Our contractors spray orchards and rice from the air, and they want a bigger drone than anything we can offer them. We make parts for farm machines on our own lines and have money for tooling. I'd like us to build the structure and the spray gear ourselves and buy the motors, radios and sensors. Plan on 30,000 a year, at a factory cost of no more than $4,500 each without the battery.

It has to lift 40 litres, 40 kg, and hover with that for 0.12 hours, a bit over seven minutes, on no more than 12 kW. It must run on the pack our customers already charge: 52.2 V, 30 Ah, 12 kg, body 304 x 142 x 275 mm, with a blade plug high on one broad side. They swap it by hand at every landing. The tank has to empty within one flight. Growers use powders that clog things and want to change the drop size in the air. The pilot needs to see how much liquid is left, and the drone should fly a field by itself and keep clear of trees.

With battery but no liquid, keep it under 55 kg so two people can lift it. The spinning rotors must stay inside a 3.5 m square. Folded by hand, without tools, it has to fit a trailer bed of 2.5 by 1.5 m and stay under 1.3 m high. The airframe must stand a pull-up at twice its full weight. It lives in pesticide, fertiliser and dust, and gets hosed down every evening.

# The design

**1. What 90 kg in the air asks for**

With 50 kg ready to fly and 40 kg of liquid, take-off weight is 90 × 9.81 = 883 N. A pull-up at twice that puts 441 N on each of four corners. I design the arms for 480 N. The pack holds 52.2 × 30 = 1,566 Wh, and 12 kW for 0.12 h takes 1,440 Wh of it, so rotor area matters more than anything else.

**2. Eight rotors on four arms**

- Eight single rotors round the edge of a 3.5 m square could be up to 1.17 m across. They sweep more area than four of 1.37 m and hover on less power, but need eight arms, hinges and locks.
- Four single rotors of up to 1.75 m need only four arms, but each motor must then give about 14 N m just to hover.
- Two rotors on one axis at each of four arms keep the hinges few and the motors small. The price is that the lower rotor works in the upper one's wash, so its blades get 15 % more pitch.

The rotors are 2 × (38 + 648) = 1,372 mm across. Ideal hover power is about 4.9 kW for eight undisturbed rotors. With 30 % for the wash and 58 % efficiency, I expect about 11 kW.

**3. Direct-drive motors**

At the limit of 12 kW, each motor takes 1,500 W in hover. At an estimated 1,600 rpm and 88 % efficiency that is 1,500 × 0.88 / 168 = 7.9 N m. A 100 × 33 mm stator wound for 48 rpm/V gives 0.20 N m per ampere, so its rated 8 N m takes 40 A and its 15 N m peak takes 75 A. The rated torque leaves less than 2 % in hover, which any uneven share between the rotors uses up. The windings' temperature has to be measured; if they get too hot, the stator must be taller. A gearbox would save copper but add a part that wears in dust.

The bell runs on two 6805 bearings. A rotor's 240 N share of the arm load is small against their static rating of about 2.6 kN.

**4. Blades that fold, at a price**

Carbon blades would be stiffer, but there are 480,000 a year and the cost aim rules them out. I mould them in PA6-GF30. At the unloaded 2,500 rpm a 165 g blade pulls 0.165 × 0.299 × 262² = 3.4 kN. The 10 mm shoulder bolt takes this in double shear between bell and clamp, at about 22 MPa. The blade just outside its eye is only about 6 mm thick and sees about 28 MPa before bending. That is the section to watch.

**5. Arms without play**

The arm is a carbon tube, 49.8 mm outside and 46 inside. At the socket's mouth, 480 N × 628 mm on a section modulus of 3,300 mm³ gives 91 MPa.

At the hinge, 480 N × 726 mm becomes 5.6 kN in each of two cheeks 62 mm apart. In a 4.76 mm plate on a 10 mm bolt that is 119 MPa of bearing pressure, which 6061-T6 stands, as it yields at 240 MPa or more.

A drop pin with 0.2 mm of play, 70.5 mm from the hinge, would let the pod wander 2 mm. Instead, a cam handle draws a rod tight past dead centre through disc springs set to 1,100 N. The joint stays shut until about 107 N pushes the pod the way it folds (1,100 × 70.5 / 726). After 0.4 mm of wear the springs keep half their force, which leaves about 53 N; the side force from braking and gusts has yet to be worked out. A push the other way only presses the arm onto its seat.

The front arms rise from the chassis and the rear arms fall, so the folded arms pass each other. The rear ones go first.

**6. A chassis between tank and pack**

Two die-cast end frames hold the central electronics and take the arms. Two extruded side tubes, 28 × 57 mm, join them and leave the middle open for the tank and the pack. A welded frame would need jigs and straightening 30,000 times a year.

The pack slides down four rails and rests on their tops, so its plug carries no weight. Two sprung bolts hold it.

**7. Spraying powders without nozzles**

Nozzles clog, and their drop size hangs on pressure. A spinning pair of discs under each rear pair of rotors sets it by speed. Emptying 40 litres in 7.2 minutes takes 2.8 l/min a side, which runs at 1.6 m/s in a 6 mm bore. At 12,000 rpm the rim of a 78 mm disc moves at 49 m/s. Flinging 0.046 kg/s takes 0.046 × 49² = 110 W, or 0.09 N m, and the motor is rated at 0.2.

Each pump turns its impeller by magnets through a closed plastic cup, so no shaft seal meets the powder. A strainer comes out with the drain plug.

The tank rests on four load cells, which show what is left. Four keepers hold it down with 0.8 to 1 mm of clearance and take none of its weight.

**8. Current and cables**

At 12 kW, hover draws 230 A. Copper bars in the rear frame feed the rear arms, and two pairs of AWG 6 leads (13 mm²) in the side tubes feed like bars in the nose, at about 60 A a lead. Each arm has one sleeved cable. The rear arms also carry an 8 mm hose, which runs on through the hollow lower motor core to a valve above the discs. No rotor has its own fuse, because a blown fuse would stop it in flight.

**9. Bought parts**

- Motor windings and magnets, carbon tubes, bearings, screws
- Pump and atomizer motors, valves, strainer, hoses and their fittings, flow meter, load cells
- Radars, cameras, radio, antennas, battery and its socket

**How each family is made**

- *Die-cast A380:* frames, motor bases, bells, carriers, controller cases. One base and one bell serve every position, which pays for their tools. Bearing seats are turned in one chucking.
- *Gravity-cast A356:* arm roots, whose hollow needs a sand core.
- *Blanked 6061:* cheeks, with pivot and pin holes drilled in a jig.
- *Bent or sawn 6061 tube:* landing hoops and crossbars. The motors' bearing spacers use the hoops' 28.6 × 1.6 mm tube.
- *Headed stainless:* pivot bolts, blade bolts, and the locks' rods, pivots and shafts.
- *Moulded:* PA6-GF30 for blades, stalks and guides, PP-GF30 for wetted pump parts, PC-ABS for covers.
- *Blown HDPE:* the tank. Its filler neck, saddles and bracket are HDPE too, so that they weld on.

**Order of assembly**

1. Build the landing gear.
2. Build each arm complete, from motor base to root.
3. Pin and screw frames, side tubes and cheeks together, and bolt them to the legs.
4. Fit bars, load cells and battery rails. Hang the arms and connect them.
5. Fit the battery's socket, boards, cameras and rear radar, shut the bays with gasketed lids, and screw the front radar on top.
6. Lower in the tank with its pumps, and screw on the keepers.
7. Fit the covers, then slide in the battery.

For service, an arm hangs on one pivot bolt, but its cable takes longer: the bay must be opened and cleared down to the bars, the leads unscrewed from them, and the cable freed from its sealant. A rear arm's hose must come off too. With the pack out and the cable cover off, the tank lifts out once its keepers, hoses and cable are undone.

**Check against the brief**

- *40 litres:* estimated at 42, to be measured.
- *0.12 h at 12 kW:* to be tested. It drains 92 % of the pack and leaves almost no reserve. The flight controller therefore reads the pack's charge and lands the drone by itself at 8 %, because a falling drone can kill. The 126 Wh left then last 38 s at 12 kW, and coming down from 10 m at 1 m/s takes 10 s; higher up, the landing starts sooner. Whether a cold or worn pack still gives that power at 8 % has to be flown. If it doesn't, the landing must start earlier and eats into the 0.12 h.
- *The customers' pack, swapped by hand:* not shown. The rails stand 293 mm apart, so the 304 mm pack needs grooves in its sides, and pockets for the bolts. The buyer has to confirm both, or rails and bolts must change.
- *Emptying in one flight:* to be tested, the rate too. When the empty switch trips, the last litre or two is still in the tank. The pumps therefore run on past the switch, and each stops as soon as the flow meter shows its flow breaking off, because running dry wears its bushes. I expect about 10 mm of liquid to be left by then on the lowest 130 × 200 mm of the floor, which is 0.26 litres; what really remains has to be measured.
- *Powders and drop size:* to be tested.
- *Liquid shown:* load cells and flow meter measure it; how exactly they do so in flight is to be tested.
- *Flying by itself, clear of trees:* to be tested.
- *Under 55 kg:* 50 kg by estimate, 12 of it the pack. That is too close to call met before a complete drone is weighed.
- *3.5 m square:* met, about 3.1 m across.
- *Folded size:* met, about 2.0 × 1.4 × 1.1 m with the blades swung together past the pods. The cam handles need no tools; the hand force on them is to be measured.
- *Twice full weight:* to be tested. The cheeks hold by calculation. The arm tube's 91 MPa must be set against its maker's strength figure, with the screw holes counted, and the pivot bolts, cast roots, bonds and frames need a load test, and the blade roots a spin and fatigue test. The motors themselves reach only about 1.9 times full weight.
- *Spray, dust and hosing:* to be tested.
- *30,000 a year:* not shown; whether our lines can cast 120,000 cored arm roots has to be worked out.
- *Structure and spray gear our own:* missed for the carbon arm tubes, the valves, the strainer, and the hoses and their fittings; the buyer has to say whether they may be bought.
- *$4,500:* not costed; parts, labour and tooling must be added up before tools are ordered. Moulded blades, tube landing gear and shared motor castings serve it. Four different arm roots and four different leg sockets work against it, as does the separately welded filler neck. Blown in one piece with the tank, the neck would save a moulding and a weld. But it stands 133 mm beside the plane where the tank's mould parts, so how its thread can leave the mould has to be worked out first.

The model still has the separate filler neck.

design.py (build123d, millimetres) builds the pieces and their assembly, and ends with product, the parts list, where each made piece names the folder of its shop programs. Its other words: bodies: what moves as one, the first standing still; joins: how the copies of a body hold; joints: a tree, each at 0 in the pose drawn; stops: copies that meet at the end of a range; followers: pushed along until they touch; springs: their two ends; order: each copy with the way it comes from, and how far; show: about six seconds of the product at work; bends: pressed aside as the other moves; carries: the load of its use; yearly: how many are made in a year; spec: the ratings, loads, sizes and flows of such a product; drives: what moves each axis; tools: tool points with their payload; balances: it walks, flies, swims or balances; harnesses: wires and cables with their ends, holds and runs, cut to length. Part 1 of 4:

FILE: design.py
"""Coaxial eight-rotor spraying drone, 40 litres. x to its right, y forward, z up."""
from collections import namedtuple
from math import acos, cos, radians, sin, tan

from build123d import *


DRAFT = 1.5
SHUT_OFF = 3  # draft where the halves of a mould shut on each other
WALL = 2.5  # moulded covers
CAST = 3  # die castings
POINT = 0.3  # of a 118 degree drill, in diameters
COARSE = {3: 0.5, 4: 0.7, 5: 0.8, 6: 1, 8: 1.25, 10: 1.5}

# Chassis: its plane slopes down toward the nose, and all four hinges stand square to it.
CHASSIS_HEIGHT, CHASSIS_SLOPE = 535, 8
FRAME_Y = {"rear": -205, "front": 300}  # inner walls of the end frames
FRAME_HALF = 28.5  # half the height of frames and side tubes
HINGE_X, HINGE_OUT = 234, 53  # from the middle, and outward from the inner wall

# Arms
SWEEP = {"rear": 41, "front": 27.5}
RISE = {"rear": -7.3, "front": 11}
ROLL = {"rear": 13, "front": 1.5}
FOLD = {"rear": 126, "front": 119.5}
ARM_LENGTH, ARM_OFFSET, POD_CANT = 726, 26, 3.5
TUBE_D, TUBE_BORE, SOCKET_BORE, SOCKET_D = 49.8, 46, 50, 57
TUBE_START, TUBE_SHORT, ROOT_END = 28, 60, 98
ROOT_PIN_X, BASE_PIN_X, PIN_SEAT = 62, -156, 31
SEAT_X, LUG_FACE, LUG_EDGE, BARREL_D, FRICTION_T = 14, 21, -78, 21, 1
SEAT_BACK, ROOT_WEB, WEB_FILLET = 23.5, (-10, 2.5), 2  # the back of the seat plate, and the web that ties the barrel to it
HINGE_PLAY, PLATE_SPIGOT = 0.3, (13, 1.5)  # the pivot nut springs the cheeks by this play and sets the friction
PIVOT_SHANK, PIVOT_LENGTH = 65.5, 82
LOCK_X, LOCK_Y, LOCK_STOP_X = -12, -70.5, 62
ROD_PIVOT_D, ROD_PIVOT_END, ROD_SHAFT_D = 16, 10, 12
SPRING_SEAT, SPRING_STACK, ROD_TRAVEL = 5, 4.6, 0.4  # behind the rod's pivot
CAM_R, CAM_THROW, CAM_PAST, HANDLE_OPEN, HANDLE_SWING, ROD_SWING = 11, 2.5, 20, 80, 110, 28
CAM_SEAT_T, CAM_SEAT_R, CATCH_X, CATCH_Y, CATCH_T = 2, 16, 52, -60, 1.6
SHAFT_X = LUG_FACE + CAM_SEAT_T + CAM_R + CAM_THROW * cos(radians(CAM_PAST))
MAGNET_Y, MAGNET_Z = -54, 22
GROMMET_X, GROMMET_HOLES = (21, 27), {"front": [(0, 13.5)], "rear": [(-7, 14), (10, 8)]}  # cable and hose

# Motors: heights from the middle of the pod
BASE_TOP, BASE_HALF_X, BASE_HALF_Y, BASE_END = 50, 40, 36, -168
STATOR_D, STATOR_BORE, STATOR_Z, STATOR_H, SLOTS = 100, 72, 62, 33, 36
BELL_D, BELL_Z, BELL_TOP, SPIGOT_D = 110, 100, 104, 106
CORE_D, CORE_BORE, CORE_FOOT, CORE_THREAD_Z, CORE_END = 25, 17, 46, 137, 150
BEARING_D, BEARING_SEAT, BEARING_W, BEARING_Z = 37, 36.98, 7, (70, 105)  # 6805 in an N7 seat
CARRIER_FLOOR, CARRIER_HUB, CARRIER_SCREW_R, CARRIER_BORE, CORE_FLANGE = 54, 66, 27, 25.5, 30
CIRCLIP_Z = 112.6  # DIN 471 groove for 25
COVER_D, COVER_TOP, COVER_SCREW_R = 130, 106, 45
SPACER_D, SPACER_WALL = 28.575, 1.6
VENT_R, VENT_D = 31, 15  # a key reaches the carrier screws through the vents
PIVOT_R, PAD_Z, BLADE_ROOT_T, WASHER_T, CLAMP_T = 38, 116, 10, 1, 4
BLADE_EYE, BLADE_SPRING_T, BOLT_PILOT = 15, 1, 3
BLADE_Z = PAD_Z + WASHER_T + BLADE_ROOT_T / 2
CLAMP_Z = PAD_Z + 2 * WASHER_T + BLADE_ROOT_T
# Blade: distance from its pivot, leading edge, trailing edge, thickness, pitch, rise
BLADE = [(9, 13.5, -13.5, 5.9, 0, 0), (50, 20, -25, 6.2, 11, 0), (95, 25, -41, 6.2, 18, 1), (160, 29, -50, 6, 17.5, 3), (240, 28, -47, 5.5, 14, 5),
         (330, 24, -41, 4.8, 11.5, 8), (420, 20, -35, 4.2, 9.5, 11), (510, 15, -29, 3.5, 8.5, 14), (590, 8, -24, 2.7, 7.5, 17), (648, -5, -20, 1.8, 7, 20)]
LOWER_PITCH = 1.15  # the lower rotor works in the wash of the upper

# Pod shell: height, reach outward, half width, reach inward, corner cut
POD = [(24, 86, 73, 70, 40), (50, 65, 62, 65, 35), (58, 58, 57, 58, 33)]
POD_SEAM, FOAM_WALL, POD_MOUTH = -18, 9, 50
SHELL_SCREWS = [(y, z) for y in (-58, 58) for z in (-40, 40)]
COLLAR_SCREW_Z, COLLAR_SEAT = 43, -44
COLLAR_WALL, COLLAR_FILLET, SEAT_FILLET = 2.2, 1.2, 0.4  # inside corners, and round the screws' heads

# Speed controllers: along the arm from the middle of the pod
ESC_SEAT, ESC_X0, ESC_X1, ESC_HALF, ESC_HIGH, FIN_HIGH = 31, -149, -50, 26, 29, 6
ESC_SCREWS = [(x, y) for x in (-140, -80) for y in (-17, 17)]
ESC_MOUTH = [(-22, -1), (22, -1), (20, 25, 2), (-20, 25, 2)]  # for the leads
LAMP_WINDOW = [(-11, -1), (11, -1), (10, 22, 2), (-10, 22, 2)]  # behind the lens
LENS_RIB, LENS_FILLET = (23.5, 25), 1  # above the window
LENS_SILL, SILL_DEPTH = (0, 3, -10.7, 10.7), 2  # in the window's foot
ESC_BOARD, GASKET_T, GASKET_GAP, SEAL_T = (-145, -55, -23, 23), 1, 0.8, 4
BRIDGE_X, BRIDGE_Y, BRIDGE = (-91, -103, -115), (-15, 5), (-120, -86)  # the three legs, their high and low transistors, and their span
HEAT_SEATS, LEAD_HOLES = [(-18, -12), (0, 11)], {"phases": (-7, 16, 11), "supply": (9, 16, 9.7)}
PHASE_PADS, SUPPLY_PADS, LEAD_HOLE = [(x, -5) for x in BRIDGE_X], [(-72, 4), (-72, 12)], 3.4
BOARD_T = 1.6

# Stalks and antennas: depths below the middle of the pod
ANTENNA_TIP = 246
NUT_Z, NUT_END, NUT_D, NUT_THREAD = 157, 202, 39, 30
NECK_Z, NECK_D, NECK_BORE, KNEE_Z = 171, 30, 23, 233
CONE_Z, CONE_END, NECK_TAPER, NECK_SLIT = 176, 182, 12, 0.8
LIMB_ANGLE, LIMB_LENGTH, LIMB_D = 41, 88, 42
ATOMIZER_X, ATOMIZER_D, ATOMIZER_Z, ATOMIZER_FACE = -85, 50, 286, 351
ATOMIZER_LENGTH = 40  # of its motor
ATOMIZER_MOUTH = 40
DISC_D, DISC_Z, FEED_X, FEED_Z, STALK_TURN = 78, 369, -42, 356, 7
STALK_SCREWS = [(-20, 221), (-56, 338), (-73, 278)]

# End frames: x from the middle, y outward from the inner wall
FRAME_DEPTH, SHELF_DEPTH, CHEEK_T = 116, 200, 4.76
FLOOR, CHEEK_TOP = CAST - FRAME_HALF, FRAME_HALF + CHEEK_T
CORNER_BOLTS = [(204, 9), (152, 9), (152, 107)]
CORNER_PILLARS = [(196.8, 225, -10, 16.2), (144.8, 175, 99.8, 130)]
BUTTRESS = [(159.5, -10), (159.5, 16.5, 7), (144.5, 16.5, 6), (144.5, 6.5, 3.5), (122, 6.5, 20), (110, 1), (110, -10)]  # the pillar of the inner pin runs out along the wall
RAIL_X, RAIL_W, RAIL_WALL, RAIL_RIB, RAIL_GAP = 180, 28, 2.2, 7, 0.5  # side tubes
RAIL_SCREWS, RAIL_PIN, CHEEK_TAB = (-9, -48), -22, -56
SHEAR_PINS, SHEAR_PIN_D, SHEAR_PIN_DEPTH = CORNER_BOLTS[1:], 8, 7.5  # hollow, round the two bolts whose pillars stand in the long walls
FRAME_WALL = {"front": 4, "rear": 2.8}
POST_X, POST_Y, BOARD_Z = 48, (10, 54, 104), 2
HOSE_HOLE, HOSE_CLIP_Y, HOSE_CLIP_EYE = (128, 24), -125, (-9, 0, 5)
FLOOR_HOLE = {"front": (0, 140), "rear": (78, 26)}  # for the leads of camera and radar
BAY_X, BAY_Y, LEAD_BUSH_D = 131, 179, 10  # walls round the flight controller and the radio
LID_Z, LID_TOP = FRAME_HALF + 1, FRAME_HALF + 10
BAY_VENT, BAY_VENT_BORE, BAY_VENT_D, BAY_VENT_T = (-80, 62), 20, 29, 0.3  # a membrane lets the shut bays, and the barometer, breathe
LID_HOLE = 5  # narrows to 4.8, ISO 273 coarse for M4
LID_SCREWS = {"front": [(-78, 8), (78, 8), (-94, 183), (94, 183), (0, 171)], "rear": [(x, y) for x in (-78, 78) for y in (8, 108)]}
COMB_X, COMB_T, COMB_RIBS = 105, 6, (16, 83)
COMB_HOLES = {"rear": {"feed": (45, -15.5, 14.2), "arm": (63, 0, 13.7), "link": (32, 18, 3.4), "detector": (76, 18, 2.6)}}  # y, z, diameter
COMB_HOLES["front"] = {**COMB_HOLES["rear"], "load 1": (18, 18, 2.6), "load 2": (25, 18, 2.6), "payload": (41, 18, 4.7), "coax": (84, 18, 1.7)}
BUS_Y, BUS_Z, BUS_T, BUS_PITCH, BUS_X = (31, 77), -14, 4, 12, 23
BUS_SCREWS = [(0, 54), (0, 104)]
SOCKET_BODY, SOCKET_TOP = (-40, 40, 25, 46), 40
POWER_BOARD, CABLE_BOARD, AVIONICS_BOARD = (-70, 70, 49, 109), (-70, 70, 5, 76), (-124, -24, 122, 174)
AVIONICS_HOLES, AVIONICS_Z = [(x, y) for x in (-119, -29) for y in (127, 169)], -11
GEL_HEIGHT = 8
RADAR_Y, RADAR_D, RADAR_TOP, RADAR_SCREWS = 110, 106, 212, [(62, 104), (-62, 104)]
RADIO_SCREWS, STEREO_SCREWS, GIMBAL_SCREWS = [(26, 150), (116, 150)], [(-78, 192), (78, 192)], [(-12, 168), (12, 168)]
RADIO_JACKS, RADIO_TOP = [(x, 146) for x in (41, 52, 63, 74)], -10
LAMP_X, LAMP_SCREW = 152, 143
CAMERA_Y, CAMERA_Z, CAMERA_D = 176, -90, 44
NOSE_TOP, NOSE_BOTTOM, NOSE_SCREWS = 60, -88, [(-92, 104), (92, 104)]
NOSE_SILL = {1: LID_TOP + 3, -1: -FRAME_HALF - 0.5}  # where the rear walls of upper and lower cover end
HUMP_TOP, NOSE_VENT, VENT_SLOTS, SLOT_PITCH = 92, (74, 148), 4, 5.5
RTK_X, RTK_Y, RTK_TOP, RTK_EAR = 155, 70, 112, 22
REAR_COVER_X, REAR_COVER_Y, REAR_COVER_TOP, REAR_COVER_BOTTOM, RECESS_Z = 186, (17, 147), 56, -62, 44

# Landing gear: y and z of the corners of a hoop
HOOP_D, HOOP_WALL, HOOP_LEAN, TRACK = 28.575, 1.6, 6.5, 444
LEG_TOP = {"rear": (-249, -42), "front": (349, -42)}  # in the chassis
HOOP = [(-431, 0, 73), (-248, 0, 63), (-137, 121, 63), (137, 121, 63), (256, 0, 63), (412, 0, 73)]
LEG_SOCKET, LEG_BOLT = 46, 30
CROSSBAR_D, CROSSBAR_Z, TEE_LEAN = 19.05, 205, 6.3

# Battery, in the chassis
BATTERY_HALF, BATTERY_Y, BATTERY_Z = 152, (-186, -44), (-190, 85)
GUIDE_Y, GUIDE_TOP, GUIDE_SCREW, CLIP = -78, 60, 18, (245, 83)
LATCH_Y, LATCH_Z, LATCH_EAR, LATCH_THROW, RAIL_FOOT = HOSE_CLIP_Y, 41, 13, 7, 4
LONG_RAIL_Y, LONG_RAIL_END = -140, -80

# Tank, in the chassis: y, then the corners of half its section
TANK_WALL, TANK_PORTS, TANK_BACK, TANK_SHOULDER, TANK_CROWN = 2.2, 32, 2, 45, 198  # filler and outlet lie at the y of the ports
TANK_LOWER = [(TANK_BACK + 10, [(159.6, 99.6), (159.6, -239.6), (115, -283.6), (45, -293.6)]), (TANK_PORTS, [(160, 100), (160, -240), (115, -284), (45, -294)]),
              (108, [(159, 99), (159, -236), (112, -279), (45, -288)]), (150, [(158, 98), (158, -222), (110, -260), (45, -268)]),
              (238, [(154, 97), (149, -184), (105, -212), (45, -220)]), (288, [(124, 96), (116, -138), (80, -166), (35, -172)])]
TANK_UPPER = [(-20, [(201, TANK_SHOULDER), (203, 148), (160, 178), (100, 193)]), (TANK_PORTS, [(202, TANK_SHOULDER), (204, 156), (161, 185), (101, TANK_CROWN)]),
              (130, [(200, TANK_SHOULDER), (201, 152), (158, 182), (99, TANK_CROWN)]), (228, [(191, TANK_SHOULDER), (192, 138), (150, 174), (92, 188)]),
              (289, [(138, TANK_SHOULDER + 1), (138, 128), (104, 158), (60, 170)])]
TANK_STEP, BEAD_DEPTH = (142, -55), 12  # the rear wall steps aft above the cable cover, and has a bead at the shoulder
TANK_PANEL = [(40, -70, 14), (142, -70, 14), (142, -170, 14), (108, -205, 14), (40, -205, 14)]  # sunk in each side
TANK_COVE = [(-10, [(155, 6.5, 9.5), (153.5, 150), (148.5, 237), (116, 289)]), (4, [(169, -7.5, 23.5), (167.5, 150), (162.5, 240), (129.5, 289)])]  # under the shoulder
FILLER_X, FILLER_Z, FILLER_LEAN, FILLER_D = -133, 208, 16, 100
FILLER_BORE, FILLER_WELD, FILLER_TOP = 89, -26, 8
OUTLET_D, OUTLET_Z, PUMP_Z, PUMP_END, PUMP_D, PUMP_TILT = 40, -310, -334, 157, 54, 45
PUMP_INLET, PUMP_FACE, PUMP_SCREW_R, PUMP_EAR_TURN = 46, 74, 31, 22.5
OUTLET_PLATE = [(24, 0, 20), (16.5, 29.5, 5), (-16.5, 29.5, 5), (-24, 0, 20), (-16.5, -29.5, 5), (16.5, -29.5, 5)]
OUTLET_SCREWS, OUTLET_FACE, STRAINER_SEAT, TEE_SEAT = [(x, y) for x in (-12, 12) for y in (-24, 24)], -3, -7.5, -6.5
TEE_END, PLUG_THREAD = -46, 32
UNION_FACE, UNION_END = 36, 52
IMPELLER_Z, SPINDLE_Z, SPIDER_Z = (PUMP_FACE - 7, PUMP_FACE + 20.5), (PUMP_FACE - 16, PUMP_FACE + 30), PUMP_INLET + 3
BUSH_D, BUSH_LENGTH, THRUST_Z = 6, 5, (IMPELLER_Z[0] - 2.1, IMPELLER_Z[1] + 2.2)  # the thrust rings' seats leave 0.3 of end play
INLET_GROOVE = (38.5, 41.3)  # for an O-ring 16 x 2
SADDLE_T, SADDLE_FLOOR, SENSOR_Y = 9, 3, (10, 200)
KEEPER_Y, KEEPER_HIGH = (-46, 265), 12.5
SADDLE_STEP = KEEPER_Y[0] + 14
LOAD_SENSORS = [(x, y) for x in (-RAIL_X, RAIL_X) for y in SENSOR_Y]
SPRAY_BOARD, SPRAY_HOLES = (-128, -62, -196, -112), [(-123, -191), (-123, -117), (-67, -191), (-67, -117)]
SPRAY_LID_Z, SPRAY_CABLES = 21, {"J1": 4.7, "J2": 3.5, "J3": 3.5, "J4": 2.9, "J5": 2.6}
METER_Z, METER_PORT, METER_SCREWS = -155, 22, [(-47, -155), (47, -155)]
SWITCH_Z, SWITCH_D = -270, 26  # at the foot of the tank's flat rear wall
LEVEL_SWITCH, SWITCH_SCREWS = (0, SWITCH_Z), [(-21, SWITCH_Z), (21, SWITCH_Z)]
BRACKET_TOP, SWITCH_TAB = -76, 28
COWL_DEPTH, COWL_GROOVE, COWL_SCREWS = 34, -205, [(-108, -222), (108, -222), (0, -86)]

ROTOR_ANGLE = [165, 150, 15, 160, 130, 130, 15, 20]

# Sockets of the boards: series, place, turn, nets from pin 1
CAN, PAYLOAD_CAN, LOW_POWER, NOSE_POWER = ["CANH", "CANL"], ["AUXH", "AUXL"], ["+12V", "GND"], ["+12VA", "GND"]
THROTTLES = [f"PWM{m}" for m in range(1, 9)]
ARM_SIGNALS = [[*CAN, THROTTLES[m], *CAN, THROTTLES[m + 1]] for m in (0, 2, 4, 6)]
LINK, FLIGHT = [*CAN, "GND", *THROTTLES[4:]], [*LOW_POWER, *CAN, *THROTTLES]
KEY = [None, None]  # two empty ways: a plug that carries a supply on two pins fits none of the six-way sockets
NOSE, RADAR, SPRAY = [[plus, plus, "GND", "GND", *PAYLOAD_CAN, *key] for plus, key in (("+12VA", KEY), ("+12V", KEY), ("VF", []))]
SOCKETS = {
    "Power": {"J1": ("XT", (0, 80), 0, ["GND", "VBAT"]), "J2": ("GH", (-60, 58), 90, LINK), "J9": ("GH", (-17, 66), 0, CAN),
              "J3": ("GH", (60, 74), 90, ARM_SIGNALS[2]), "J4": ("GH", (-60, 74), 90, ARM_SIGNALS[3]),
              "J5": ("GH", (60, 87), 90, ["+3V3", "GND", "ARM1"]), "J6": ("GH", (-60, 87), 90, ["+3V3", "GND", "ARM2"]),
              "J7": ("VH", (40, 72), 90, ["VF1", "GND", "DISC1", "+12V", "VALVE1"]), "J8": ("VH", (-40, 72), 90, ["VF2", "GND", "DISC2", "+12V", "VALVE2"])},
    "Cable": {"J1": ("XT", (0, 66), 180, ["GND", "VBAT"]), "J2": ("GH", (47, 26), 90, LINK),
              "J3": ("GH", (60, 47), 90, ARM_SIGNALS[0]), "J4": ("GH", (-60, 47), 90, ARM_SIGNALS[1]),
              "J5": ("GH", (60, 66), 90, ["+3V3", "GND", "ARM1"]), "J6": ("GH", (-60, 66), 90, ["+3V3", "GND", "ARM2"]),
              **{f"J{7 + n}": ("GH", at, 90, ["+3V3", "GND", f"LOAD{n + 1}"]) for n, at in enumerate((x, y) for x in (-60, 60) for y in (18, 29))},
              "J11": ("XH", (-44, 38), 90, SPRAY), "J12": ("GH", (47, 42), 90, RADAR),
              "J13": ("GH", (-17, 70), 0, NOSE), "J14": ("GH", (42, 70), 0, ["+12V", "LAMP1"]), "J15": ("GH", (-50, 70), 0, ["+12V", "LAMP2"]),
              "J16": ("GH", (-47, 22), 90, NOSE_POWER + PAYLOAD_CAN), "J17": ("GH", (-35, 70), 0, FLIGHT)},
    "Avionics": {"J1": ("GH", (-42, 142), 0, NOSE), "J2": ("GH", (-30, 157), 90, ["+12VF", "GND", "TX", "RX", "VIDP", "VIDN"]), "J5": ("GH", (-60, 142), 0, FLIGHT),
                 "J3": ("GH", (-60, 156), 0, NOSE_POWER + PAYLOAD_CAN), "J4": ("GH", (-30, 141), 90, [*NOSE_POWER, *PAYLOAD_CAN, "VIDP", "VIDN"])},
    "Spray": {"J1": ("XH", (-88, -128), 180, SPRAY),
              "J2": ("XH", (-106, -180), 0, ["VF1", "GND", "PUMP1"]), "J3": ("XH", (-92, -180), 0, ["VF2", "GND", "PUMP2"]),
              "J4": ("GH", (-76, -141), 90, [*LOW_POWER, "FLOW1", "FLOW2"]), "J5": ("GH", (-76, -180), 90, [*LOW_POWER, "EMPTY"])},
}


# ---------------------------------------------------------------- features

Bore = namedtuple("Bore", "at along d depth kind pitch sink", defaults=("drill", None, 0))  # kind: drill, tap or ream; sink: lead-in chamfer
UP, DOWN = (0, 0, 1), (0, 0, -1)
FLIP = Rot(180, 0, 0)
HERE = Location()
ALONG_X = Plane.YZ.location  # sketch in y and z
AFT = Plane.XZ.location  # sketch in x and z, height toward -y


def slope(degrees):
    return tan(radians(degrees))


def polar(r, degrees):
    return r * cos(radians(degrees)), r * sin(radians(degrees))


def spot(frame, x=0, y=0, z=0):
    return tuple((frame * Pos(x, y, z)).position)


def way(frame, x, y, z):
    return tuple((Vector(spot(frame, x, y, z)) - frame.position).normalized())


def rect(x0, x1, y0, y1, r=0):
    return [(x0, y0, r), (x1, y0, r), (x1, y1, r), (x0, y1, r)]


def both_sides(half):
    return [*half, *[(-x, *rest) for x, *rest in reversed(half)]]


def hexagon(flats):
    return [polar(flats / 2 / cos(radians(30)), 60 * k) for k in range(6)]


def outline(corners, z=0, grow=0):
    """A closed outline through corners (x, y, radius) at height z, grown outward."""
    points = [Vector(c[0], c[1], z) for c in corners]
    hand = 1 if sum(a.cross(b).Z for a, b in zip(points, points[1:] + points[:1])) > 0 else -1
    turns = []
    for k, corner in enumerate(corners):
        a, b = (points[k] - points[k - 1]).normalized(), (points[(k + 1) % len(points)] - points[k]).normalized()
        tip = points[k] + Vector(a.Y + b.Y, -a.X - b.X) * (hand * grow / (1 + a.dot(b)))
        if len(corner) > 2 and corner[2]:
            r = max(corner[2] + (grow if a.cross(b).Z * hand > 0 else -grow), 0.3)
            half = acos(a.dot(b)) / 2
            turns.append((tip - a * r * tan(half), tip + (b - a).normalized() * r * (1 / cos(half) - 1), tip + b * r * tan(half)))
        else:
            turns.append((tip,))
    edges = []
    for turn, following in zip(turns, turns[1:] + turns[:1]):
        if len(turn) == 3:
            edges.append(Edge.make_three_point_arc(*turn))
        edges.append(Edge.make_line(turn[-1], following[0]))
    return Wire(edges)


def lofted(sections, at=HERE):
    """A loft through sections (corners, z, grow), creased at each."""
    return at * Solid.make_loft([outline(*section) for section in sections], ruled=True)


def extruded(corners, z0, z1, draft=0, grow=0, at=HERE):
    """An outline extruded from z0 to z1, narrowing by the draft."""
    if draft:
        return lofted([(corners, z0, grow), (corners, z1, grow - abs(z1 - z0) * slope(draft))], at)
    return at * Solid.extrude(Face(outline(corners, z0, grow)), (0, 0, z1 - z0))


def parted(corners, z0, parting, z1, draft=DRAFT, at=HERE):
    """An outline drafted both ways from a parting plane."""
    return lofted([(corners, z, -abs(z - parting) * slope(draft)) for z in (z0, parting, z1)], at)


def revolved(profile, at=HERE):
    """A profile (r, z, radius) revolved about z."""
    return at * Solid.revolve(AFT * Face(outline(profile)), 360, Axis.Z)


def boss(d, z0, z1, draft=0, at=HERE):
    return revolved([(0, z0), (d / 2, z0), (d / 2 - abs(z1 - z0) * slope(draft), z1), (0, z1)], at)


def ring(inside, outside, z0, z1, at=HERE):
    return revolved(rect(inside / 2, outside / 2, z0, z1), at)


def block(x0, x1, y0, y1, z0, z1, r=0, at=HERE):
    return extruded(rect(x0, x1, y0, y1, r), z0, z1, at=at)


def cut(*tools):
    add(tools, mode=Mode.SUBTRACT)


def drill(bores):
    """Holes with the drill's point; tapped ones at their major diameter, with the tap drill three pitches deeper."""
    holes = []
    for b in bores:
        core = b.d - pitch_of(b) if b.kind == "tap" else b.d
        deep = b.depth + 3 * pitch_of(b) if b.kind == "tap" else b.depth
        steps = [(core / 2, b.depth), (core / 2, deep)] if b.kind == "tap" else []
        mouth = [(b.d / 2 + b.sink, 0)] if b.sink else []
        holes.append(revolved([(0, 0), *mouth, (b.d / 2, b.sink), (b.d / 2, b.depth), *steps, (0, deep + POINT * core)], Plane(b.at, z_dir=b.along).location))
    cut(*holes)


def pitch_of(bore):
    return bore.pitch or COARSE[bore.d]


def under(seat, d, depth, kind="drill", start=0):
    """The hole under a screw's seat."""
    return Bore(spot(seat, z=-start), way(seat, *DOWN), d, depth, kind)


# ---------------------------------------------------------------- where the arms stand

Arm = namedtuple("Arm", "name end side frame hand hinge tube pod")
CHASSIS = Pos(0, 0, CHASSIS_HEIGHT) * Rot(-CHASSIS_SLOPE, 0, 0)
FRAME = {"rear": CHASSIS * Pos(0, FRAME_Y["rear"]) * Rot(0, 0, 180), "front": CHASSIS * Pos(0, FRAME_Y["front"])}  # y points outward
SOCKET = Rot(0, POD_CANT, 0)  # the arm's axis, seen from the pod


def hinge_in_frame(end, hand=1):
    """x along the open arm, y away from the side to which it folds."""
    return Rot(0, 0 if hand > 0 else 180, 0) * Pos(HINGE_X, HINGE_OUT) * Rot(0, 0, SWEEP[end])


def side_of(end, hand):
    return hand if end == "front" else -hand


def tube_in_hinge(end, hand):
    return Pos(0, -ARM_OFFSET) * (FLIP if hand > 0 else HERE) * Rot(0, -RISE[end], 0)


def arm(name, end, hand):
    side = side_of(end, hand)
    hinge = FRAME[end] * hinge_in_frame(end, hand) * FLIP
    tube = hinge * tube_in_hinge(end, hand) * Rot(side * ROLL[end], 0, 0)
    return Arm(name, end, side, FRAME[end], hand, hinge, tube, tube * Pos(ARM_LENGTH, 0) * SOCKET.inverse())


ARMS = [arm("front right", "front", 1), arm("front left", "front", -1), arm("rear left", "rear", 1), arm("rear right", "rear", -1)]


# ---------------------------------------------------------------- arm root and lock

CATCH = Pos(CATCH_X, CATCH_Y) * AFT


def tube_pins(x):
    return [Rot(turn, 0, 0) * Pos(x, 0, PIN_SEAT) for turn in (0, 180)]


def root_bores(end, hand):
    tube = tube_in_hinge(end, hand) * Rot(side_of(end, hand) * ROLL[end], 0, 0)
    return [Bore(spot(tube, ROOT_END), way(tube, -1, 0, 0), SOCKET_BORE, ROOT_END - TUBE_START - 3, sink=1), Bore((0, 0, FRAME_HALF), DOWN, 10.1, 2 * FRAME_HALF + 3),
            Bore((SEAT_X - 1, MAGNET_Y, -hand * MAGNET_Z), (1, 0, 0), 6.1, 4.2),
            *[under(tube * seat, 5, 9, "tap") for seat in tube_pins(ROOT_PIN_X)], under(CATCH, 4, 8, "tap")]


def barrel_faces(hand):
    """The milled ends of the barrel, lower and upper; z points away from it."""
    lower, upper = (HERE, FLIP) if hand > 0 else (FLIP, HERE)
    return [lower * Pos(0, 0, FRAME_HALF - FRICTION_T), upper * Pos(0, 0, FRAME_HALF - FRICTION_T - HINGE_PLAY)]


def root_hollow(tube):
    r, end = SOCKET_BORE / 2 - 1, ROOT_END + 1
    relief = [(r + 1.7, TUBE_START), (r + 1.7, TUBE_START + 3.5), (r, TUBE_START + 5.5)]  # the drill runs out in it
    return revolved([(0, 6), (19.5, 6), (20.5, TUBE_START), *relief, (r, end), (0, end)], tube * ALONG_X)


def make_arm_root(end, hand, raw=False):
    tube = tube_in_hinge(end, hand)
    high, lean = FRAME_HALF, FRAME_HALF * slope(DRAFT)
    r = SOCKET_D / 2
    with BuildPart() as root:
        add(revolved([(0, 8), (r + 2, 8), (r + 2, 48), (r, 53), (r - 0.5, ROOT_END, 1), (0, ROOT_END)], tube * ALONG_X))
        cut(block(-20, SEAT_X + 2, -70, 20, -50, 50))
        add(parted([(SEAT_X - lean, -61, 2), (SEAT_BACK, -61, 5), (SEAT_BACK, 5, 2), (SEAT_X - lean, 5, 2)], -FRAME_HALF - 7, 0, FRAME_HALF + 7))  # seats on the cheeks
        add(revolved([(0, -high), (BARREL_D / 2, -high), (BARREL_D / 2 + lean, 0), (BARREL_D / 2, high), (0, high)]))
        web = [(0, high - 2.5), (SEAT_X + 0.3, high - 2.5, WEB_FILLET), (SEAT_X + 0.3, high), (SEAT_X + 3, high)]
        add(parted(rect(4, SEAT_X + 2, *ROOT_WEB), -high, 0, high) & extruded([*web, *[(x, -z, *rest) for x, z, *rest in reversed(web)]], -20, 20, at=AFT))
        add(parted(rect(-5.5, 5.5, 6, 11.5), -10, 0, 10))  # gate pad
        add(extruded(rect(SEAT_X, LUG_FACE, -12, 12, 1), 48, -LUG_EDGE, at=AFT))  # lug for the cam
        cut(extruded(rect(0, 30, -4.8, 4.8), -LOCK_Y - 5, 80, -2, at=AFT))
        add(extruded(rect(LOCK_STOP_X - 2.6, LOCK_STOP_X + 2.6, -12, 12, 1), 38, -LOCK_Y - 8, DRAFT, at=AFT))  # stop for the handle
        add(boss(10, 0, -20, -DRAFT, CATCH))
        for seat in tube_pins(ROOT_PIN_X):
            add(boss(18, -6, 0, 30, tube * Rot(side_of(end, hand) * ROLL[end], 0, 0) * seat))
        cut(root_hollow(tube))
        if raw:
            cut(revolved([(0, -high), (4.5, -high), (3.7, 0), (4.5, high), (0, high)]))
        else:
            with Locations(*barrel_faces(hand)):
                cut(boss(BARREL_D + 2, 0, 5), boss(PLATE_SPIGOT[0], -PLATE_SPIGOT[1] - 0.2, 1))
            drill(root_bores(end, hand))
    return root.part


def make_grommet(end):
    """Seals the arm's mouth and grips its cable."""
    with BuildPart() as grommet:
        add(boss(40.6, *GROMMET_X, -2.6))
        cut(*[boss(d, *GROMMET_X, 0.6, Pos(0, z)) for z, d in GROMMET_HOLES[end]])
    return grommet.part


def make_pivot_bolt():
    """Its plain shank bears in both cheeks."""
    with BuildPart() as bolt:
        add(extruded(hexagon(16), 0, 6.4))
        add(boss(9.96, 0, -PIVOT_SHANK))
        add(boss(9.02, -PIVOT_SHANK, -PIVOT_SHANK - 1.5))
        add(boss(10, -PIVOT_SHANK - 1.5, -PIVOT_LENGTH))
    return bolt.part


def make_friction_plate():
    """Its spigot keeps it on the barrel while the arm goes in between the cheeks."""
    d, deep = PLATE_SPIGOT
    with BuildPart() as plate:
        add(revolved([(5.15, -deep), (d / 2 - 0.3, -deep), (d / 2 + 0.04, 0.4 - deep), (d / 2 + 0.04, 0), (11, 0), (11, 0.5), (10, FRICTION_T), (5.15, FRICTION_T)]))
    return plate.part


ROD_HOLE, ROD_SHAFT_BORES = 6.2, [Bore((ROD_SHAFT_D / 2, 0, 0), (-1, 0, 0), 6, ROD_SHAFT_D + 2, "tap")]


def rod_pivot_profile():
    end = ROD_PIVOT_END / 2 - 0.1
    half = [(ROD_PIVOT_D / 2, FRAME_HALF - 0.3, 0.4), (end, FRAME_HALF - 0.3), (end, FRAME_HALF + 4.5, 0.5), (0, FRAME_HALF + 4.5)]
    return [*[(r, -z, *rest) for r, z, *rest in reversed(half)], *half]


def make_rod_pivot():
    with BuildPart() as pivot:
        add(revolved(rod_pivot_profile()))
        cut(boss(ROD_HOLE, -ROD_PIVOT_D, ROD_PIVOT_D, at=ALONG_X), boss(ROD_PIVOT_D, -ROD_PIVOT_D, -SPRING_SEAT, at=ALONG_X))
    return pivot.part


ROD_SHAFT = [(0, -14.5), (ROD_SHAFT_D / 2 - 0.05, -14.5, 0.5), (ROD_SHAFT_D / 2 - 0.05, 10.6), (7.5, 10.6), (7.5, 13.6, 0.5), (0, 13.6)]
CLIP_D, CLIP_GROOVE = 11.4, (-11.7, -10.6)  # DIN 471, 12 x 1


def make_rod_shaft():
    with BuildPart() as shaft:
        add(revolved(ROD_SHAFT))
        cut(ring(CLIP_D, 14, *CLIP_GROOVE))
        drill(ROD_SHAFT_BORES)
    return shaft.part


ROD_END, ROD_HEXAGON = round(SHAFT_X - LOCK_X + 4), (ROD_PIVOT_D / 2 + ROD_TRAVEL, 15)
ROD_THREADS = [(-18, -SPRING_SEAT - 2), (ROD_END - 12, ROD_END)]


def make_lock_rod():
    """It slides in its pivot and pulls through disc springs, which the nut sets to 1100 N: they take up 0.4 of wear and keep half of that force."""
    with BuildPart() as rod:
        add(boss(6, ROD_THREADS[0][0], ROD_END))
        add(extruded(hexagon(8), *ROD_HEXAGON))
    return rod.part


HANDLE_BORES = [Bore((0, 0, 11), DOWN, ROD_SHAFT_D, 24)]


def make_lock_handle(raw=False):
    """Forked cam lever, about its shaft; shut, the cam stands past dead centre."""
    cam = Pos(*polar(CAM_THROW, 180 + CAM_PAST))
    with BuildPart() as handle:
        add(boss(2 * CAM_R, -12, 12, at=cam))
        add(extruded([(0, -9), (30, -9, 40), (72, -4, 2), (72, 2, 2), (40, 8, 10), (0, 8)], -12, 12))
        add(parted(rect(-20, 80, -10.4, 10.4), -14, 0, 14, at=AFT), mode=Mode.INTERSECT)
        room = extruded([(-20, -14), (13, -14), (13, -6), (30, -6, 40), (68, -1.5), (68.5, 14), (-20, 14)], -12, 12)
        cut(room & extruded(rect(-30, 80, -6, 6), -15, 15, DRAFT, at=AFT))
        if not raw:
            drill(HANDLE_BORES)
    return handle.part


CAM_SEAT = [(-5.5, -11.5, 1), (8, -11.5, 1), (8, 11.5, 1), (-5.5, 11.5, 1), (-5.5, 4.8, 1), (5, 4.8, 1), (5, -4.8, 1), (-5.5, -4.8, 1)]


def make_cam_seat():
    """The shut cam lies in its hollow, so that the rod can't swing out of the lug."""
    with BuildPart() as seat:
        add(extruded(CAM_SEAT, 0, CAM_SEAT_T + 0.4))
        cut(boss(2 * CAM_SEAT_R, -15, 15, at=Pos(-CAM_THROW * sin(radians(CAM_PAST)), 0, CAM_SEAT_T + CAM_SEAT_R) * AFT))
    return seat.part


CATCH_BORES = [Bore((0, 0, CATCH_T), DOWN, 4.5, CATCH_T + 1)]


def make_handle_catch(raw=False):
    """Its two barbs snap over the back of the shut handle."""
    inside, barb = 10.6, 19.7
    outside = inside + CATCH_T
    jaw = [(outside, 0, 2.6), (outside, barb + 4), (inside + 0.5, barb + 4), (inside - 1.2, barb + 1.2), (inside - 1.2, barb + 0.7), (inside, barb), (inside, CATCH_T, 1)]
    with BuildPart() as catch:
        add(parted(both_sides(jaw), -5, 0, 5, 0.5, ALONG_X))
        if not raw:
            drill(CATCH_BORES)
    return catch.part


def make_arm_tube():
    with BuildPart() as tube:
        add(ring(TUBE_BORE, TUBE_D, TUBE_START, ARM_LENGTH - TUBE_SHORT, ALONG_X))
        drill([under(seat, 5.2, 10) for x in (ROOT_PIN_X, ARM_LENGTH + BASE_PIN_X) for seat in tube_pins(x)])
    return tube.part


# ---------------------------------------------------------------- pod

ESC_ON_BASE = [SOCKET * Rot(turn, 0, 0) * Pos(0, 0, ESC_SEAT) for turn in (-90, 90)]
CARRIER_SEATS = [Pos(*polar(CARRIER_SCREW_R, 45 + 90 * k), CARRIER_FLOOR) for k in range(4)]
COVER_SEATS = [Pos(*polar(COVER_SCREW_R, 45 + 90 * k), COVER_TOP) for k in range(4)]
COLLAR_SEATS = [Pos(COLLAR_SEAT - WALL, 0, z) * Rot(0, -90, 0) for z in (COLLAR_SCREW_Z, -COLLAR_SCREW_Z)]
SHELL_SEATS = [Pos(POD_SEAM - WALL, y, z) * Rot(0, -90, 0) for y, z in SHELL_SCREWS]
VENTS = [polar(VENT_R, a) for a in (70, 110, 250, 290)]  # air from the pod leaves through windings, bell and cover
PIVOTS = [Rot(0, 0, turn) * Pos(PIVOT_R, 0) for turn in (0, 180)]


def base_motor_bores():
    return [Bore((0, 0, BASE_TOP), DOWN, CORE_FLANGE, 9), *[under(seat, 5, 9, "tap", CARRIER_FLOOR - BASE_TOP) for seat in CARRIER_SEATS]]


def base_bores():
    return [Bore(spot(SOCKET, BASE_END), way(SOCKET, 1, 0, 0), SOCKET_BORE, -BASE_END - TUBE_SHORT),
            *[under(SOCKET * seat, 5, 9, "tap") for seat in tube_pins(BASE_PIN_X)],
            *[under(esc * Pos(x, y), 3, 7, "tap") for esc in ESC_ON_BASE for x, y in ESC_SCREWS],
            *[under(seat, 4, 10, "tap", WALL) for seat in COLLAR_SEATS]]


def make_motor_base(raw=False):
    top, bore = BASE_TOP + 1.4, SOCKET_BORE / 2
    with BuildPart() as base:
        add(parted(rect(-BASE_HALF_X, BASE_HALF_X, -top, top, 4), -BASE_HALF_Y, 0, BASE_HALF_Y, at=AFT))
        add(revolved([(0, BASE_END), (SOCKET_D / 2 - 0.5, BASE_END, 1), (SOCKET_D / 2 - 0.5, -34), (0, -34)], SOCKET * ALONG_X))
        for esc in ESC_ON_BASE:
            rim = rect(ESC_X0, ESC_X1, -ESC_HALF, ESC_HALF, 5)
            add(extruded(rim, -GASKET_GAP, -24, -DRAFT, at=esc) - extruded(rim, 0, -25, 2, -2, esc))
            add([extruded(rect(*BRIDGE, *span, 1), -GASKET_GAP, -14, -DRAFT, at=esc) for span in HEAT_SEATS])  # under the transistors
            for x, y in ESC_SCREWS:
                add(boss(7, 0, -12, -3, esc * Pos(x, y)))
        for seat in tube_pins(BASE_PIN_X):
            add(boss(16, -6, 0, 20, SOCKET * seat))
        for seat in COLLAR_SEATS:
            add(boss(10, -WALL, -9, -3, seat))
        cut(parted(rect(4 - BASE_HALF_X, BASE_HALF_X - 4, 6.5 - BASE_TOP, BASE_TOP - 6.5, 2), -BASE_HALF_Y - 1, 0, BASE_HALF_Y + 1, -DRAFT, AFT))
        cut(revolved([(0, BASE_END - 1), (bore - 0.3, BASE_END - 1), (bore - 1.6, -TUBE_SHORT - 1), (22.3, -TUBE_SHORT - 1), (21.6, -30), (0, -30)], SOCKET * ALONG_X))
        if not raw:
            for face in (HERE, FLIP):
                cut(block(-50, 50, -50, 50, BASE_TOP, top + 1, at=face))
                drill([b._replace(at=spot(face, *b.at), along=way(face, *b.along)) for b in base_motor_bores()])
            drill(base_bores())
    return base.part


def make_stator_carrier(raw=False):
    seat, top, bore, nose = STATOR_BORE / 2 - 0.03, STATOR_Z + STATOR_H, CARRIER_BORE / 2, BEARING_Z[0]
    outside = [(seat + 1, STATOR_Z), (seat + 0.4, top)] if raw else [(seat, STATOR_Z), (seat, top - 0.5), (seat - 0.5, top)]
    inside = [(14.17, nose + 0.6), (bore - 0.4, nose + 0.6), (bore - 0.9, BASE_TOP)] if raw else [(14.2, nose), (bore, nose), (bore, BASE_TOP)]
    with BuildPart() as carrier:
        add(revolved([(38.3, BASE_TOP), (38, STATOR_Z), *outside, (33.8, top), (32.8, CARRIER_FLOOR, 1.5), (17.5, CARRIER_FLOOR, 1.5), (17, CARRIER_HUB), (14.4, CARRIER_HUB), *inside]))
        with PolarLocations(0, 8, 22.5):
            add(extruded(rect(15.5, 34.5, -1.5, 1.5), CARRIER_FLOOR - 1, CARRIER_HUB - 1, 2))  # spokes
        with PolarLocations(25.2, 4):
            cut(boss(11, CARRIER_FLOOR + 1, BASE_TOP - 1, 4))  # lightening holes
        if not raw:
            drill([under(seat, 5.5, 6) for seat in CARRIER_SEATS])
    return carrier.part


# The flange under the carrier takes the rotor's pull and pilots in the base; then a press seat, and the bearing seat g6:
# the outer rings turn and are tight, the inner rings slide on.
CORE_SEATS = [(CORE_FLANGE / 2 - 0.6, CORE_FOOT), (CORE_FLANGE / 2 - 0.1, CORE_FOOT + 0.5), (CORE_FLANGE / 2 - 0.1, BASE_TOP),
              (CARRIER_BORE / 2 + 0.03, BASE_TOP), (CARRIER_BORE / 2 + 0.03, CARRIER_HUB), (CORE_D / 2 - 0.007, CARRIER_HUB + 1)]


def core_profile(long):
    """The long core ends in a thread M24 x 1.5."""
    r = CORE_SEATS[-1][0]
    if long:
        return [*CORE_SEATS, (r, CORE_THREAD_Z - 0.5), (12, CORE_THREAD_Z), (12, CORE_END - 1), (11, CORE_END)]
    return [*CORE_SEATS, (r, CORE_THREAD_Z - 2), (r - 1, CORE_THREAD_Z - 1)]


def core_grooves(long):
    return [(23.9, CIRCLIP_Z, CIRCLIP_Z + 1.3), *[(21.8, CORE_THREAD_Z, CORE_THREAD_Z + 3)] * long]


def make_core(long):
    profile = core_profile(long)
    end, bore = profile[-1][1], CORE_BORE / 2
    with BuildPart() as core:
        add(revolved([(bore, CORE_FOOT), *profile, *([(bore, end)] if long else [(0, end), (0, end - 10 + POINT * CORE_BORE), (bore, end - 10)])]))
        cut(*[ring(d, 30, z0, z1) for d, z0, z1 in core_grooves(long)])
    return core.part


SPACER_Z = (BEARING_Z[0] + BEARING_W, BEARING_Z[1])


def make_bearing_spacer():
    with BuildPart() as spacer:
        add(ring(SPACER_D - 2 * SPACER_WALL, SPACER_D, *SPACER_Z))
    return spacer.part


def make_stator():
    top = STATOR_Z + STATOR_H
    with BuildPart() as stator:
        add(ring(STATOR_BORE, STATOR_D, STATOR_Z, top))
        with PolarLocations(0, SLOTS):
            add(block(39.5, 48, -2.8, 2.8, STATOR_Z - 3, top + 3))  # coils
        add(block(-9, 9, 40.5, 47.5, BASE_TOP + 1, STATOR_Z - 2))  # sockets of the leads
    return stator.part


def make_magnet_ring():
    with BuildPart() as rotor:
        add(ring(SPIGOT_D + 0.06, BELL_D, STATOR_Z - 2, BELL_Z))
        add(ring(STATOR_D + 1.2, SPIGOT_D + 1, STATOR_Z, STATOR_Z + STATOR_H))
    return rotor.part


def bell_bores():
    return [*[under(p * Pos(0, 0, PAD_Z), 8, 19, "tap") for p in PIVOTS], *[under(s, 3, 6, "tap", COVER_TOP - BELL_TOP) for s in COVER_SEATS]]


def make_bell(raw=False):
    low, high = BEARING_Z[0], BEARING_Z[1] + BEARING_W
    rim, spigot = BELL_D / 2, SPIGOT_D / 2 + (0.5 if raw else 0)
    with BuildPart() as bell:
        add(revolved([(17.7, low), (21.3, low), (22, BELL_Z, 1.5), (50, BELL_Z, 0.8), (50.3, BELL_Z - 3), (spigot, BELL_Z - 3), (spigot, BELL_Z), (rim, BELL_Z),
                      (rim - 0.1, BELL_TOP, 1), (22, BELL_TOP, 1), (21.7, high), (17.4, high), (17, BELL_Z)]))
        with Locations(*PIVOTS):
            add(revolved([(0, BELL_TOP - 1), (14, BELL_TOP - 1), (13.6, PAD_Z), (11.4, PAD_Z), (11, BELL_TOP, 0.8), (8, BELL_TOP, 0.8), (7.6, PAD_Z), (0, PAD_Z)]))
            add([extruded(rect(-12.5, 12.5, -1.8, 1.8), BELL_TOP - 1, PAD_Z, 2, at=Rot(0, 0, turn)) for turn in (0, 60, 120)])  # ribs tie the post to its pad
            add(extruded(rect(-18, -12.5, -2, 2), BELL_TOP - 1, high - 1, 2))
            if raw:
                cut(boss(6, PAD_Z, BELL_Z, 2))
        with Locations(*VENTS):
            cut(boss(VENT_D, BELL_TOP + 1, BELL_Z - 1, 4))
        if not raw:
            cut(*[boss(BEARING_SEAT, z, z + BEARING_W) for z in BEARING_Z])
            cut(*[boss(10, PAD_Z - BOLT_PILOT, PAD_Z + 1, at=pivot) for pivot in PIVOTS])
            drill(bell_bores())
    return bell.part


def make_motor_cover():
    r = COVER_D / 2
    with BuildPart() as cover:
        add(revolved([(30, BELL_TOP), (56, BELL_TOP, 2), (r - 2.1, 101, 1), (r - 2, 96), (r, 96), (r - 0.2, 102.4, 2), (56.5, COVER_TOP, 4), (30, COVER_TOP)]))
        with PolarLocations(0, 24):
            add(extruded([(56.3, 104.5), (56.6, 99), (r - 1, 97), (r - 1, 101.3)], -0.6, 0.6, at=AFT))  # fan ribs
        with Locations(*PIVOTS):
            cut(boss(29, BELL_TOP - 1, COVER_TOP + 1))
        with Locations(*VENTS):
            cut(boss(VENT_D, BELL_TOP - 1, COVER_TOP + 1))
        with Locations(*COVER_SEATS):
            cut(boss(3.4, 1, -3))
    return cover.part


def blade_edges(row, sense, pitch):
    """A section's plane, and its leading and trailing edge in it."""
    x, lead, trail, _, angle, rise = row
    return Pos(x, 0, rise) * Rot(sense * angle * pitch, 0, 0), sense * lead, sense * trail


def camber(row, s):
    """Height of the mean line at the fraction s of the chord."""
    return row[3] * row[4] / 11 * s * (1 - s)


def blade_section(row, sense, pitch):
    plane, lead, trail = blade_edges(row, sense, pitch)
    sides = []
    for face in (1, -1):
        heights = [(0, 0), (0.04, 0.24), (0.15, 0.44), (0.35, 0.5), (0.65, 0.36), (0.92, 0.17), (1, 0)]
        sides.append(Edge.make_spline([spot(plane, 0, lead + (trail - lead) * s, row[3] * face * h + camber(row, s)) for s, h in heights],
                                      parameters=[0, 0.08, 0.2, 0.39, 0.66, 0.91, 1]))
    return sides

def make_blade(sense, pitch=1):
    """About its pivot, lifting toward +z; sense 1 turns anticlockwise."""
    half = BLADE_ROOT_T / 2
    with BuildPart() as blade:
        add(Solid.make_loft([Wire(blade_section(row, sense, pitch)) for row in BLADE]))
        add(parted(rect(-BLADE_EYE, BLADE_EYE, -BLADE_EYE, BLADE_EYE, BLADE_EYE - 2), -half, 0, half, 2))
        for face in (HERE, FLIP):
            cut(boss(10.25, half, 0, 0.7, face), revolved([(8.2, half), (8.5, 2.2), (BLADE_EYE - 2.7, 2.2), (BLADE_EYE - 2.4, half)], face))
    return blade.part


def make_blade_washer():
    with BuildPart() as washer:
        add(ring(10.2, 27, 0, WASHER_T))
    return washer.part


BOLT_SHANK = CLAMP_Z + CLAMP_T + BLADE_SPRING_T - PAD_Z + BOLT_PILOT
BLADE_BOLT = [(0, -33), (4, -33), (4, -BOLT_SHANK - 1.4), (3.59, -BOLT_SHANK - 1.4), (3.59, -BOLT_SHANK), (4.98, -BOLT_SHANK), (4.98, 0), (9, 0), (9, 4.5, 1.5), (0, 4.5)]


def make_blade_bolt():
    """Shoulder bolt M8, for a 5 mm key. Its shank fits in bell and clamp, in double shear; only its wave washer presses on the blade."""
    with BuildPart() as bolt:
        add(revolved(BLADE_BOLT))
        cut(extruded(hexagon(5), 0.5, 4.5))
    return bolt.part


def clamp_bores():
    return [under(p * Pos(0, 0, CLAMP_Z + CLAMP_T), 10, CLAMP_T + 3, "ream") for p in PIVOTS]


def make_blade_clamp(raw=False):
    top = CLAMP_Z + CLAMP_T
    with BuildPart() as clamp:
        add(extruded([(0, -30, 40), (53, -13, 13), (53, 13, 13), (0, 30, 40), (-53, 13, 13), (-53, -13, 13)], CLAMP_Z, top, 5))
        add(revolved([(0, top - 1), (25, top - 1), (20, top + 3, 3), (0, top + 3)]))
        add(revolved([(23, CLAMP_Z), (23.8, COVER_TOP + 1), (26, COVER_TOP + 1), (26.6, CLAMP_Z)]) & extruded(rect(-18, 18, -40, 40), CLAMP_Z, COVER_TOP, 4))  # skirts over the bearing
        cut(boss(CORE_D + 1.6, CLAMP_Z, top + 4, -3))
        if not raw:
            drill(clamp_bores())
    return clamp.part


def pod_skin(wall=0):
    def plan(out, half, inward, corner):
        side = [(out, half - corner, 1.3 * corner), (out - corner, half - 1, 1.3 * corner), (POD_SEAM, half), (18 - inward, half - 1.5, 22), (-inward, half - 24, 22)]
        return [*side, *[(x, -y, *r) for x, y, *r in reversed(side)]]
    rows = [(plan(*sizes), z - (wall / 2 if z == POD[-1][0] else wall / 4), -wall) for z, *sizes in POD]
    return lofted([*[(p, -z, grow) for p, z, grow in reversed(rows)], *rows])


def pod_mouth():
    r = POD_MOUTH
    return extruded([(r, 1 - r, r - 3), (r, r - 1, r - 3), (POD_SEAM, r), (-43, r - 2, 20), (-43, 2 - r, 20), (POD_SEAM, -r)], -70, 70)


ANCHORS = [seat * Pos(0, 0, -WALL) * Rot(0, 0, -23 if y * z > 0 else 23) * Rot(0, 0, 0 if y > 0 else 180) for seat, (y, z) in zip(SHELL_SEATS, SHELL_SCREWS)]


def anchor_body():
    wing = lofted([(rect(-4, 4, 1.2, 2.8), 0), (rect(-9, 9, 0.8, 3.2), -30)])
    return boss(7, 0, -30, -0.7) + wing


def make_shell_anchor():
    """Moulded into the foam: its dovetailed wing lies in the shell's wall, and the screw cuts its thread in the barrel."""
    with BuildPart() as anchor:
        add(anchor_body())
        cut(boss(3.2, 0, -19, 0.5), boss(4.4, -30, -19, 1))
    return anchor.part


def make_pod_shell(raw=False):
    with BuildPart() as shell:
        add(pod_skin())
        cut(pod_skin(FOAM_WALL), pod_mouth())
        add(Part([boss(14, 2, -80, -1, seat) for seat in SHELL_SEATS]) & pod_skin(2))
        cut(block(-90, POD_SEAM, -90, 90, -70, 70))
        if not raw:
            cut(*copies(anchor_body(), ANCHORS))
    return shell.part


def collar_wells(wall=0):
    """Room for the screws' heads; those of the shell open to the outside."""
    slots = [extruded(rect(-4.2, 4.2, *sorted((-y / 14, y / 4)), 4), -wall, 50, -2, 0.8 * wall, seat) for seat, (y, _) in zip(SHELL_SEATS, SHELL_SCREWS)]
    return slots + [boss(8.4 + 1.6 * wall, -wall, 50, -2.5, seat) for seat in COLLAR_SEATS]


def collar_skin(wall=0):
    top = POD[-1][0] - wall
    return pod_skin(wall) & extruded(rect(-90, 90, -top, top), POD_SEAM, -90, 1, at=ALONG_X)


def make_pod_collar():
    def off_the_seam(edge):
        return edge.center().X < POD_SEAM - 0.1

    seats = SHELL_SEATS + COLLAR_SEATS
    with BuildPart() as hollow:
        add(collar_skin(COLLAR_WALL))
        fillet([edge for edge in hollow.edges().filter_by(off_the_seam) if abs(edge.center().Z) > POD[-1][0] - 2 * COLLAR_WALL], COLLAR_FILLET)
    with BuildPart() as wells:
        add(collar_wells())
        fillet([edge for seat in seats for edge in wells.faces().sort_by_distance(seat.position)[0].edges()], SEAT_FILLET)
    with BuildPart() as collar:
        add(collar_skin())
        cut(hollow.part, pod_mouth())
        for well in collar_wells(WALL):
            add(well & pod_skin(1))
            fillet(collar.edges(Select.NEW).filter_by(off_the_seam), COLLAR_FILLET)
        cut(wells.part, *[boss(4.5, 1, -4, at=seat) for seat in seats])
        wide = ESC_SEAT + ESC_HIGH + FIN_HIGH + 1
        cut(extruded(both_sides([(12, -35, 5), (26, -27.5, 5), (wide, -27, 3), (wide, 27, 3), (26, 27.5, 5), (12, 33, 5)]), -75, -36, -1, at=Pos(0, 0, 3.3) * ALONG_X))
    return collar.part


def esc_bores():
    return [Bore((x, y, ESC_HIGH), DOWN, 3.4, ESC_HIGH) for x, y in ESC_SCREWS]


def esc_skin():
    plan = rect(ESC_X0, ESC_X1, -ESC_HALF, ESC_HALF, 5)
    return lofted([(plan, 0), (plan, ESC_HIGH - 2, (2 - ESC_HIGH) * slope(DRAFT)), (plan, ESC_HIGH, -2.5)])


def make_controller_case(raw=False):
    with BuildPart() as case:
        add(esc_skin())
        cut(extruded(rect(ESC_X0, ESC_X1, -ESC_HALF, ESC_HALF, 5), 0, ESC_HIGH - 2.2, 2, -1.8))
        with Locations(*ESC_SCREWS):
            add(boss(6.4, BOARD_T, ESC_HIGH - 1, -DRAFT))
        with Locations((-110, 0)), GridLocations(5.5, 1, 9, 1):
            add(extruded(rect(-1.2, 1.2, -22, 22), ESC_HIGH - 0.5, ESC_HIGH + FIN_HIGH, 3))
        add([extruded(rect(*BRIDGE, y - 1.5, y + 1.5, 1), BOARD_T + 2.7, ESC_HIGH - 1, -1) for y in BRIDGE_Y])  # heat bridges, on the transistors with gap filler
        cut(extruded(ESC_MOUTH, ESC_X1 - 4, ESC_X1 + 1, at=ALONG_X))
        cut(extruded(LAMP_WINDOW, ESC_X0 - 1, ESC_X0 + 4, at=ALONG_X))
        if not raw:
            drill(esc_bores())
    return case.part


ESC_GASKET = rect(ESC_X0, ESC_X1, -ESC_HALF, ESC_HALF, 5)
GASKET_WINDOWS = [rect(ESC_X0 + 4, BRIDGE[0] - 1, -22, 22, 3), rect(BRIDGE[1] + 1, ESC_X1 - 6, -22, 22, 3), rect(BRIDGE[0] + 2, BRIDGE[1] - 2, -8, -2, 2)]


def make_controller_gasket():
    """Heat-conducting silicone: its rim seals the case, and its two bars lead the bridge's heat into the motor base."""
    with BuildPart() as gasket:
        add(extruded(ESC_GASKET, 0, GASKET_T))
        cut(*[extruded(window, 0, GASKET_T) for window in GASKET_WINDOWS])
    return gasket.part


def make_lead_seal():
    """Shuts the case's mouth; sealant fills its holes round the leads."""
    plug = [(x, max(y, 0), *r) for x, y, *r in ESC_MOUTH]
    with BuildPart() as seal:
        add(extruded(plug, 0, SEAL_T, grow=0.2))
        cut(*[boss(d, 0, SEAL_T, at=Pos(y, z)) for y, z, d in LEAD_HOLES.values()])
    return seal.part


LENS_ON_CASE = Pos(ESC_X0, 0) * Rot(0, DRAFT - 90, 0)


def make_lens():
    """Glued all round the window: its rib closes on the case's wall, and its sill fills the window's foot down to the gasket."""
    with BuildPart() as hollow:
        add(lofted([(rect(3, 33, -19, 19, 4), 0), (rect(3.3, 32.7, -18.7, 18.7, 4), 8.2), (rect(3.9, 27.2, -15.8, 15.8, 4), 13)]))
        cut(extruded(rect(*LENS_RIB, -21, 21), 0, 15, -0.6))
        beside_rib = hollow.edges(Select.NEW).filter_by_position(Axis.Z, 1, 12)
        fillet([*beside_rib, *hollow.edges().group_by(Axis.Z)[-1]], LENS_FILLET)
    with BuildPart() as lens:
        add(lofted([(rect(1, 35, -21, 21, 6), 0), (rect(1.3, 34.7, -20.7, 20.7, 6), 9), (rect(2, 28, -17, 17, 6), 15)]))
        cut(hollow.part)
        add(extruded(rect(*LENS_SILL), 0, -SILL_DEPTH, DRAFT))
    return lens.part


def make_board(size, holes, leads=()):
    with BuildPart() as board:
        add(block(*size, 0, BOARD_T, 2))
        cut(*[boss(d, 0, BOARD_T, at=Pos(p)) for d, places in ((3.2, holes), (LEAD_HOLE, leads)) for p in places])
    return board.part


def make_link_antenna():
    with BuildPart() as antenna:
        add(revolved([(12, CORE_THREAD_Z), (17, CORE_THREAD_Z), (14.5, CORE_END + 2, 4), (8, CORE_END + 14, 15), (6, ANTENNA_TIP, 5), (0, ANTENNA_TIP), (0, CORE_END + 1), (12, CORE_END + 1)]))
    return antenna.part


# ---------------------------------------------------------------- stalk and atomizer (z runs down from the pod)

LIMB = Pos(0, 0, KNEE_Z) * Rot(0, -LIMB_ANGLE, 0)
ATOMIZER = Pos(ATOMIZER_X, 0)
VALVE, VALVE_RIBS = LIMB * Pos(3, 0, 36), (6, 22)  # ribs of both halves stand in its slots
STALK_SEATS = [Pos(x, 5, z) * Rot(-90, 0, 0) for x, z in STALK_SCREWS]
FEED_SEATS = [Pos(0, y, ATOMIZER_FACE + WALL) for y in (-14, 14)]
ADAPTER_FLATS, FLATS_END = 27, 146
ADAPTER = [(NUT_THREAD / 2 - 1, CORE_THREAD_Z), (NUT_THREAD / 2, CORE_THREAD_Z + 1), (NUT_THREAD / 2, NECK_Z - 1), (NUT_THREAD / 2 - 1, NECK_Z),
           (NECK_BORE / 2, NECK_Z), (NECK_BORE / 2, NUT_END - 0.5), (NECK_BORE / 2 - 0.5, NUT_END)]
NECK_GROOVE = (20, 188, 191)  # a rib of the stalk lies in it
